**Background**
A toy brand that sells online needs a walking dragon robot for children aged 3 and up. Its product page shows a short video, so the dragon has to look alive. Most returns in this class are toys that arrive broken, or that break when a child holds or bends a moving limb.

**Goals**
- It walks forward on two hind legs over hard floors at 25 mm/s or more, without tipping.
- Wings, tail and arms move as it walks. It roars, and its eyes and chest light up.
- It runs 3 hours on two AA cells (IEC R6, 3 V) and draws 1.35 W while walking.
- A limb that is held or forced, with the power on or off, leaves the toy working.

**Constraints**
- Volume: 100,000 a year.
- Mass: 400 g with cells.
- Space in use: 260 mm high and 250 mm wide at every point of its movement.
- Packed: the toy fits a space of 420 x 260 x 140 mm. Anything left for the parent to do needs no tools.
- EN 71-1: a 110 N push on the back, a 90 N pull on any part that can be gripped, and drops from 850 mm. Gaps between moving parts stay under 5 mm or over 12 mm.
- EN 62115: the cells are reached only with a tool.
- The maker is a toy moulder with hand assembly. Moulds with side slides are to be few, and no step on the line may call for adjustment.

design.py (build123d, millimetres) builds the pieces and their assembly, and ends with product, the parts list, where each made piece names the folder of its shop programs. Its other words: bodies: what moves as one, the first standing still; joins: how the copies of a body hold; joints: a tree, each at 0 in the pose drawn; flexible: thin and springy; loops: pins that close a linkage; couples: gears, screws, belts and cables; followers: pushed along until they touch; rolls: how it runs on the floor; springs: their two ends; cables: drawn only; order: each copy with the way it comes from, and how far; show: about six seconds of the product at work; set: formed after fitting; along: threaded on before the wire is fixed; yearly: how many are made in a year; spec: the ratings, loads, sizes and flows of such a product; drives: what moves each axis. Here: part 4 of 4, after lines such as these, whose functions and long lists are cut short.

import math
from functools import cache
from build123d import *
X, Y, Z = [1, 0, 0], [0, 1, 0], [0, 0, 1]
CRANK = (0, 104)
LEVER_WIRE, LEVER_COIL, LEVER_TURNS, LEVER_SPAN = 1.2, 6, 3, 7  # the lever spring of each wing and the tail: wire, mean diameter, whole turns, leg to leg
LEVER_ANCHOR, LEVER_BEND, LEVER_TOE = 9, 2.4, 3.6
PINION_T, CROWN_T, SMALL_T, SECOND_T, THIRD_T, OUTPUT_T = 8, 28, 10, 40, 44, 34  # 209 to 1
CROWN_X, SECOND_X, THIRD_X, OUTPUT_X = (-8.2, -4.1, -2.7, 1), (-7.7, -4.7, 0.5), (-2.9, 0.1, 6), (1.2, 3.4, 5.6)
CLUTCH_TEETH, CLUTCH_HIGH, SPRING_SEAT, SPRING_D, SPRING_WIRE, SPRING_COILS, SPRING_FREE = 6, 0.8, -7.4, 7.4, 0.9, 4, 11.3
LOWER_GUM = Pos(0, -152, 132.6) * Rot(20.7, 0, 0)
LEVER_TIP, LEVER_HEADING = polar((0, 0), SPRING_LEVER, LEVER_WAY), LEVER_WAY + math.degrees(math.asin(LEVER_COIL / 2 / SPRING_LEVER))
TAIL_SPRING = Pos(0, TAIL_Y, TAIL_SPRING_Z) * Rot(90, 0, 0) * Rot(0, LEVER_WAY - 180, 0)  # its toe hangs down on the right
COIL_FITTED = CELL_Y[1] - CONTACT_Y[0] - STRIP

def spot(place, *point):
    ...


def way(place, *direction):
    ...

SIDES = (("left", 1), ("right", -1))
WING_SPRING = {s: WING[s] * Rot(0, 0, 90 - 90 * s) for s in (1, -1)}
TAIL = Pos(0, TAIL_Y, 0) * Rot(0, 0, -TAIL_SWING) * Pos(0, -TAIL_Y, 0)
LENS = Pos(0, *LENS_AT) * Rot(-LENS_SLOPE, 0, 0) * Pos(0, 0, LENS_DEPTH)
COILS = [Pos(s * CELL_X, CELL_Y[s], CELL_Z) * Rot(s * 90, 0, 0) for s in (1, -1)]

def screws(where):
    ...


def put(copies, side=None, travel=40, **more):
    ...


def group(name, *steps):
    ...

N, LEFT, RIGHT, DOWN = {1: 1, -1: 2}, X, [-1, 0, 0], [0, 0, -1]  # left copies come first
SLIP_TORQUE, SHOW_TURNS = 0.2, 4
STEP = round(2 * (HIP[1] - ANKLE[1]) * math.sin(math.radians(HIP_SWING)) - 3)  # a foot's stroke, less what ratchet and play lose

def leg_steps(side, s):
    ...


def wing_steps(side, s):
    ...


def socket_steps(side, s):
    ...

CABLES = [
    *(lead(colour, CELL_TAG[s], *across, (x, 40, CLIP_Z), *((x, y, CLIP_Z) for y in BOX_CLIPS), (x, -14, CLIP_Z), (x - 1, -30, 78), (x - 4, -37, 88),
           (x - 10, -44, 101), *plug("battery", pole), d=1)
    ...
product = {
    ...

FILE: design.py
    "couples": [
        {"follows": "third gear", "drive": "crank", "ratio": -OUTPUT_T / SMALL_T, "between": ["Third gear-1", "Output gear-1"]},
        {"follows": "second gear", "drive": "third gear", "ratio": -THIRD_T / SMALL_T, "between": ["Second gear-1", "Third gear-1"]},
        {"follows": "crown gear", "drive": "second gear", "ratio": -SECOND_T / SMALL_T, "between": ["Crown gear-1", "Second gear-1"]},
        {"follows": "rotor", "drive": "crown gear", "ratio": CROWN_T / PINION_T, "between": ["Pinion-1", "Crown gear-1"]}],
    "followers": [{"joint": f"{side} pawl", "between": [f"Pawl-{N[s]}", f"Ratchet roller-{N[s]}"], "toward": 1} for side, s in SIDES],
    "springs": [{"copy": "Clutch spring-1", "from": ["crank", [SPRING_SEAT, *CRANK]], "to": ["crank", [OUTPUT_X[0], *CRANK]]},
                *({"copy": f"Battery spring-{k + 1}", "from": ["torso", spot(place, 0, 0, 0)], "to": ["torso", spot(place, 0, 0, COIL_FITTED)]} for k, place in enumerate(COILS)),
                *({"copy": f"Lever spring-{k + 1}", "from": [body, spot(place, -LEVER_COIL / 2, -LEVER_SPAN / 2, LEVER_ANCHOR)],
                   "to": [driver, spot(place, LEVER_TIP[0], LEVER_SPAN / 2 - LEVER_BEND - LEVER_TOE, LEVER_TIP[1])]}
                  for k, (body, driver, place) in enumerate((("left wing", "yoke", WING_SPRING[1]), ("right wing", "yoke", WING_SPRING[-1]), ("tail", "push bar", TAIL * TAIL_SPRING))))],
    "drives": [{"joint": "crank", "by": ["Motor-1", "Motor rotor-1"], "rated": 0.12, "peak": SLIP_TORQUE, "speed": 270}],
    # The clutch slips at the peak and guards the gears against a leg that is held; wings and tail give on their lever springs, the arms in their lever's jaws.
    "rolls": {"along": [0, -1, 0], "wheels": [[f"{side} {roller}", f"{copy}-{N[s]}"] for side, s in SIDES
                                              for roller, copy in (("front roller", "Tread"), ("heel roller", "Heel roller"))]},
    "cables": CABLES,
    "order": [
        group("motor", put(["Motor-1", "Motor rotor-1"]), put("Pinion-1", [0, -1, 0], 8), put("Motor capacitor-1", Z, 8)),
        group("crankshaft", put("Crank-1"), put("Shaft-1", RIGHT, 12), put("Eccentric-1", RIGHT, 65)),
        group("gearbox", put("Left gearbox-1"), put("Wing yoke-1", LEFT, 45), put("@crankshaft", LEFT, 55),
              put([f"Gear axle-{k}" for k in (1, 2, 3)], RIGHT, 25), put("@motor", RIGHT, 25),
              put("Clutch plate-1", RIGHT, 50), put("Output gear-1", RIGHT, 45), put("Third gear-1", RIGHT, 45),
              put("Crown gear-1", RIGHT, 25), put("Second gear-1", RIGHT, 25), put("Clutch spring-1", RIGHT, 40), put("Spring collar-1", RIGHT, 30),
              put("Right gearbox-1", RIGHT, 40), put(screws("gearbox"), RIGHT, 25),
              put("Push bar-1", RIGHT, 25), put("Eccentric-2", RIGHT, 25), put("Crank-2", RIGHT, 12)),
        group("bridge", put("Bridge contact-1"), put("Battery spring-1", Y, 8)),
        group("minus", put("Minus contact-1"), put("Battery spring-2", [0, -1, 0], 8)),
        group("battery box", put("Battery box-1"), put(["Battery contact-1", "@minus", "@bridge"], DOWN, 25)),
        group("chest lamp", put("Chest lens-1"), put("LED-1", way(LENS, 0, 0, 1), 8)),
        group("eye lamps", put("Eye LED-1"), put("Eye LED-2", RIGHT, 8)),
        group("tail pivot", put("Tail pivot-1"), put("Lever spring-3", Z, 12), put("Tail pin-1", Z, 32)),
        group("tail", put("Left tail-1"), put(["Tail spikes-1", "@tail pivot"], way(TAIL, -1, 0, 0), 12),
              put("Right tail-1", way(TAIL, -1, 0, 0), 25), put(screws("tail"), way(TAIL, -1, 0, 0), 25)),
        group("left arm", put("Left arm-1"), put("Hand claw-1", LEFT, 15), put("Shaft-2", RIGHT, 15)),
        group("right arm", put("Right arm-1"), put("Right hand claw-1", RIGHT, 15)),
        group("lower teeth", put("Lower teeth-1"), put("Tongue-1", way(LOWER_GUM, 0, 0, 1), 15)),
        group("left head", put("Left head-1"), put("@eye lamps", RIGHT, 30), put(["Upper teeth-1", "@lower teeth", "Crest-1"], RIGHT, 25)),
        put("Left torso-1"), *socket_steps("left", 1), put("Speaker-1", RIGHT, 30), put("Board-1", RIGHT, 30),
        put(screws("board"), RIGHT, 35), put(["Switch-1", "Switch knob-1"], RIGHT, 12),
        put("@chest lamp", RIGHT, 15), put("Back spikes-1", RIGHT, 10), put("@battery box", RIGHT, 30), put("@left head", LEFT, 45),
        put("@left arm", LEFT, 75), put("@tail", RIGHT, 60), put("@gearbox", RIGHT, 60), put("Arm lever-1", RIGHT, 30),
        # The right socket stays in its seats, and a gripper holds it from outside while the yoke's funnel takes the toe.
        group("right side", put("Right torso-1"), *socket_steps("right", -1)), put("@right side", RIGHT, 60), put(screws("torso"), RIGHT, 50),
        put("Right head-1", RIGHT, 30), put(screws("head"), RIGHT, 35), put("@right arm", RIGHT, 20),
        put(["Left eye-1", "Cheek disc-1"], LEFT, 8), put(["Right eye-1", "Cheek disc-2"], RIGHT, 8),
        *(step for side, s in SIDES for step in leg_steps(side, s) + wing_steps(side, s)),
        put(["Cell-1", "Cell-2"], DOWN, 25), put("Battery door-1", path=[[0, -3, 0], [0, 0, -15]]), put("Door screw-1", DOWN, 20)],
    "show": [{"light": True, "seconds": 0.6}, {"move": {"crank": 360 * SHOW_TURNS, "roll": 2 * STEP * SHOW_TURNS}, "seconds": 5.4, "steady": True}],
    "spec": {"grams": 400, "volts": 3, "watts": 1.35, "run_hours": 3,
             "loads": [{"joint": "crank", "newton_metres": SLIP_TORQUE},  # and the push and pull of the toy standard, EN 71-1
                       *({"on": "Left torso-1", "newtons": 110, "way": DOWN, "at": at} for at in ([3, 0, 140], [3, 25, 131])),
                       {"on": "Left tail-1", "newtons": 90, "way": way(TAIL, 0, 1, 0)}]},
}
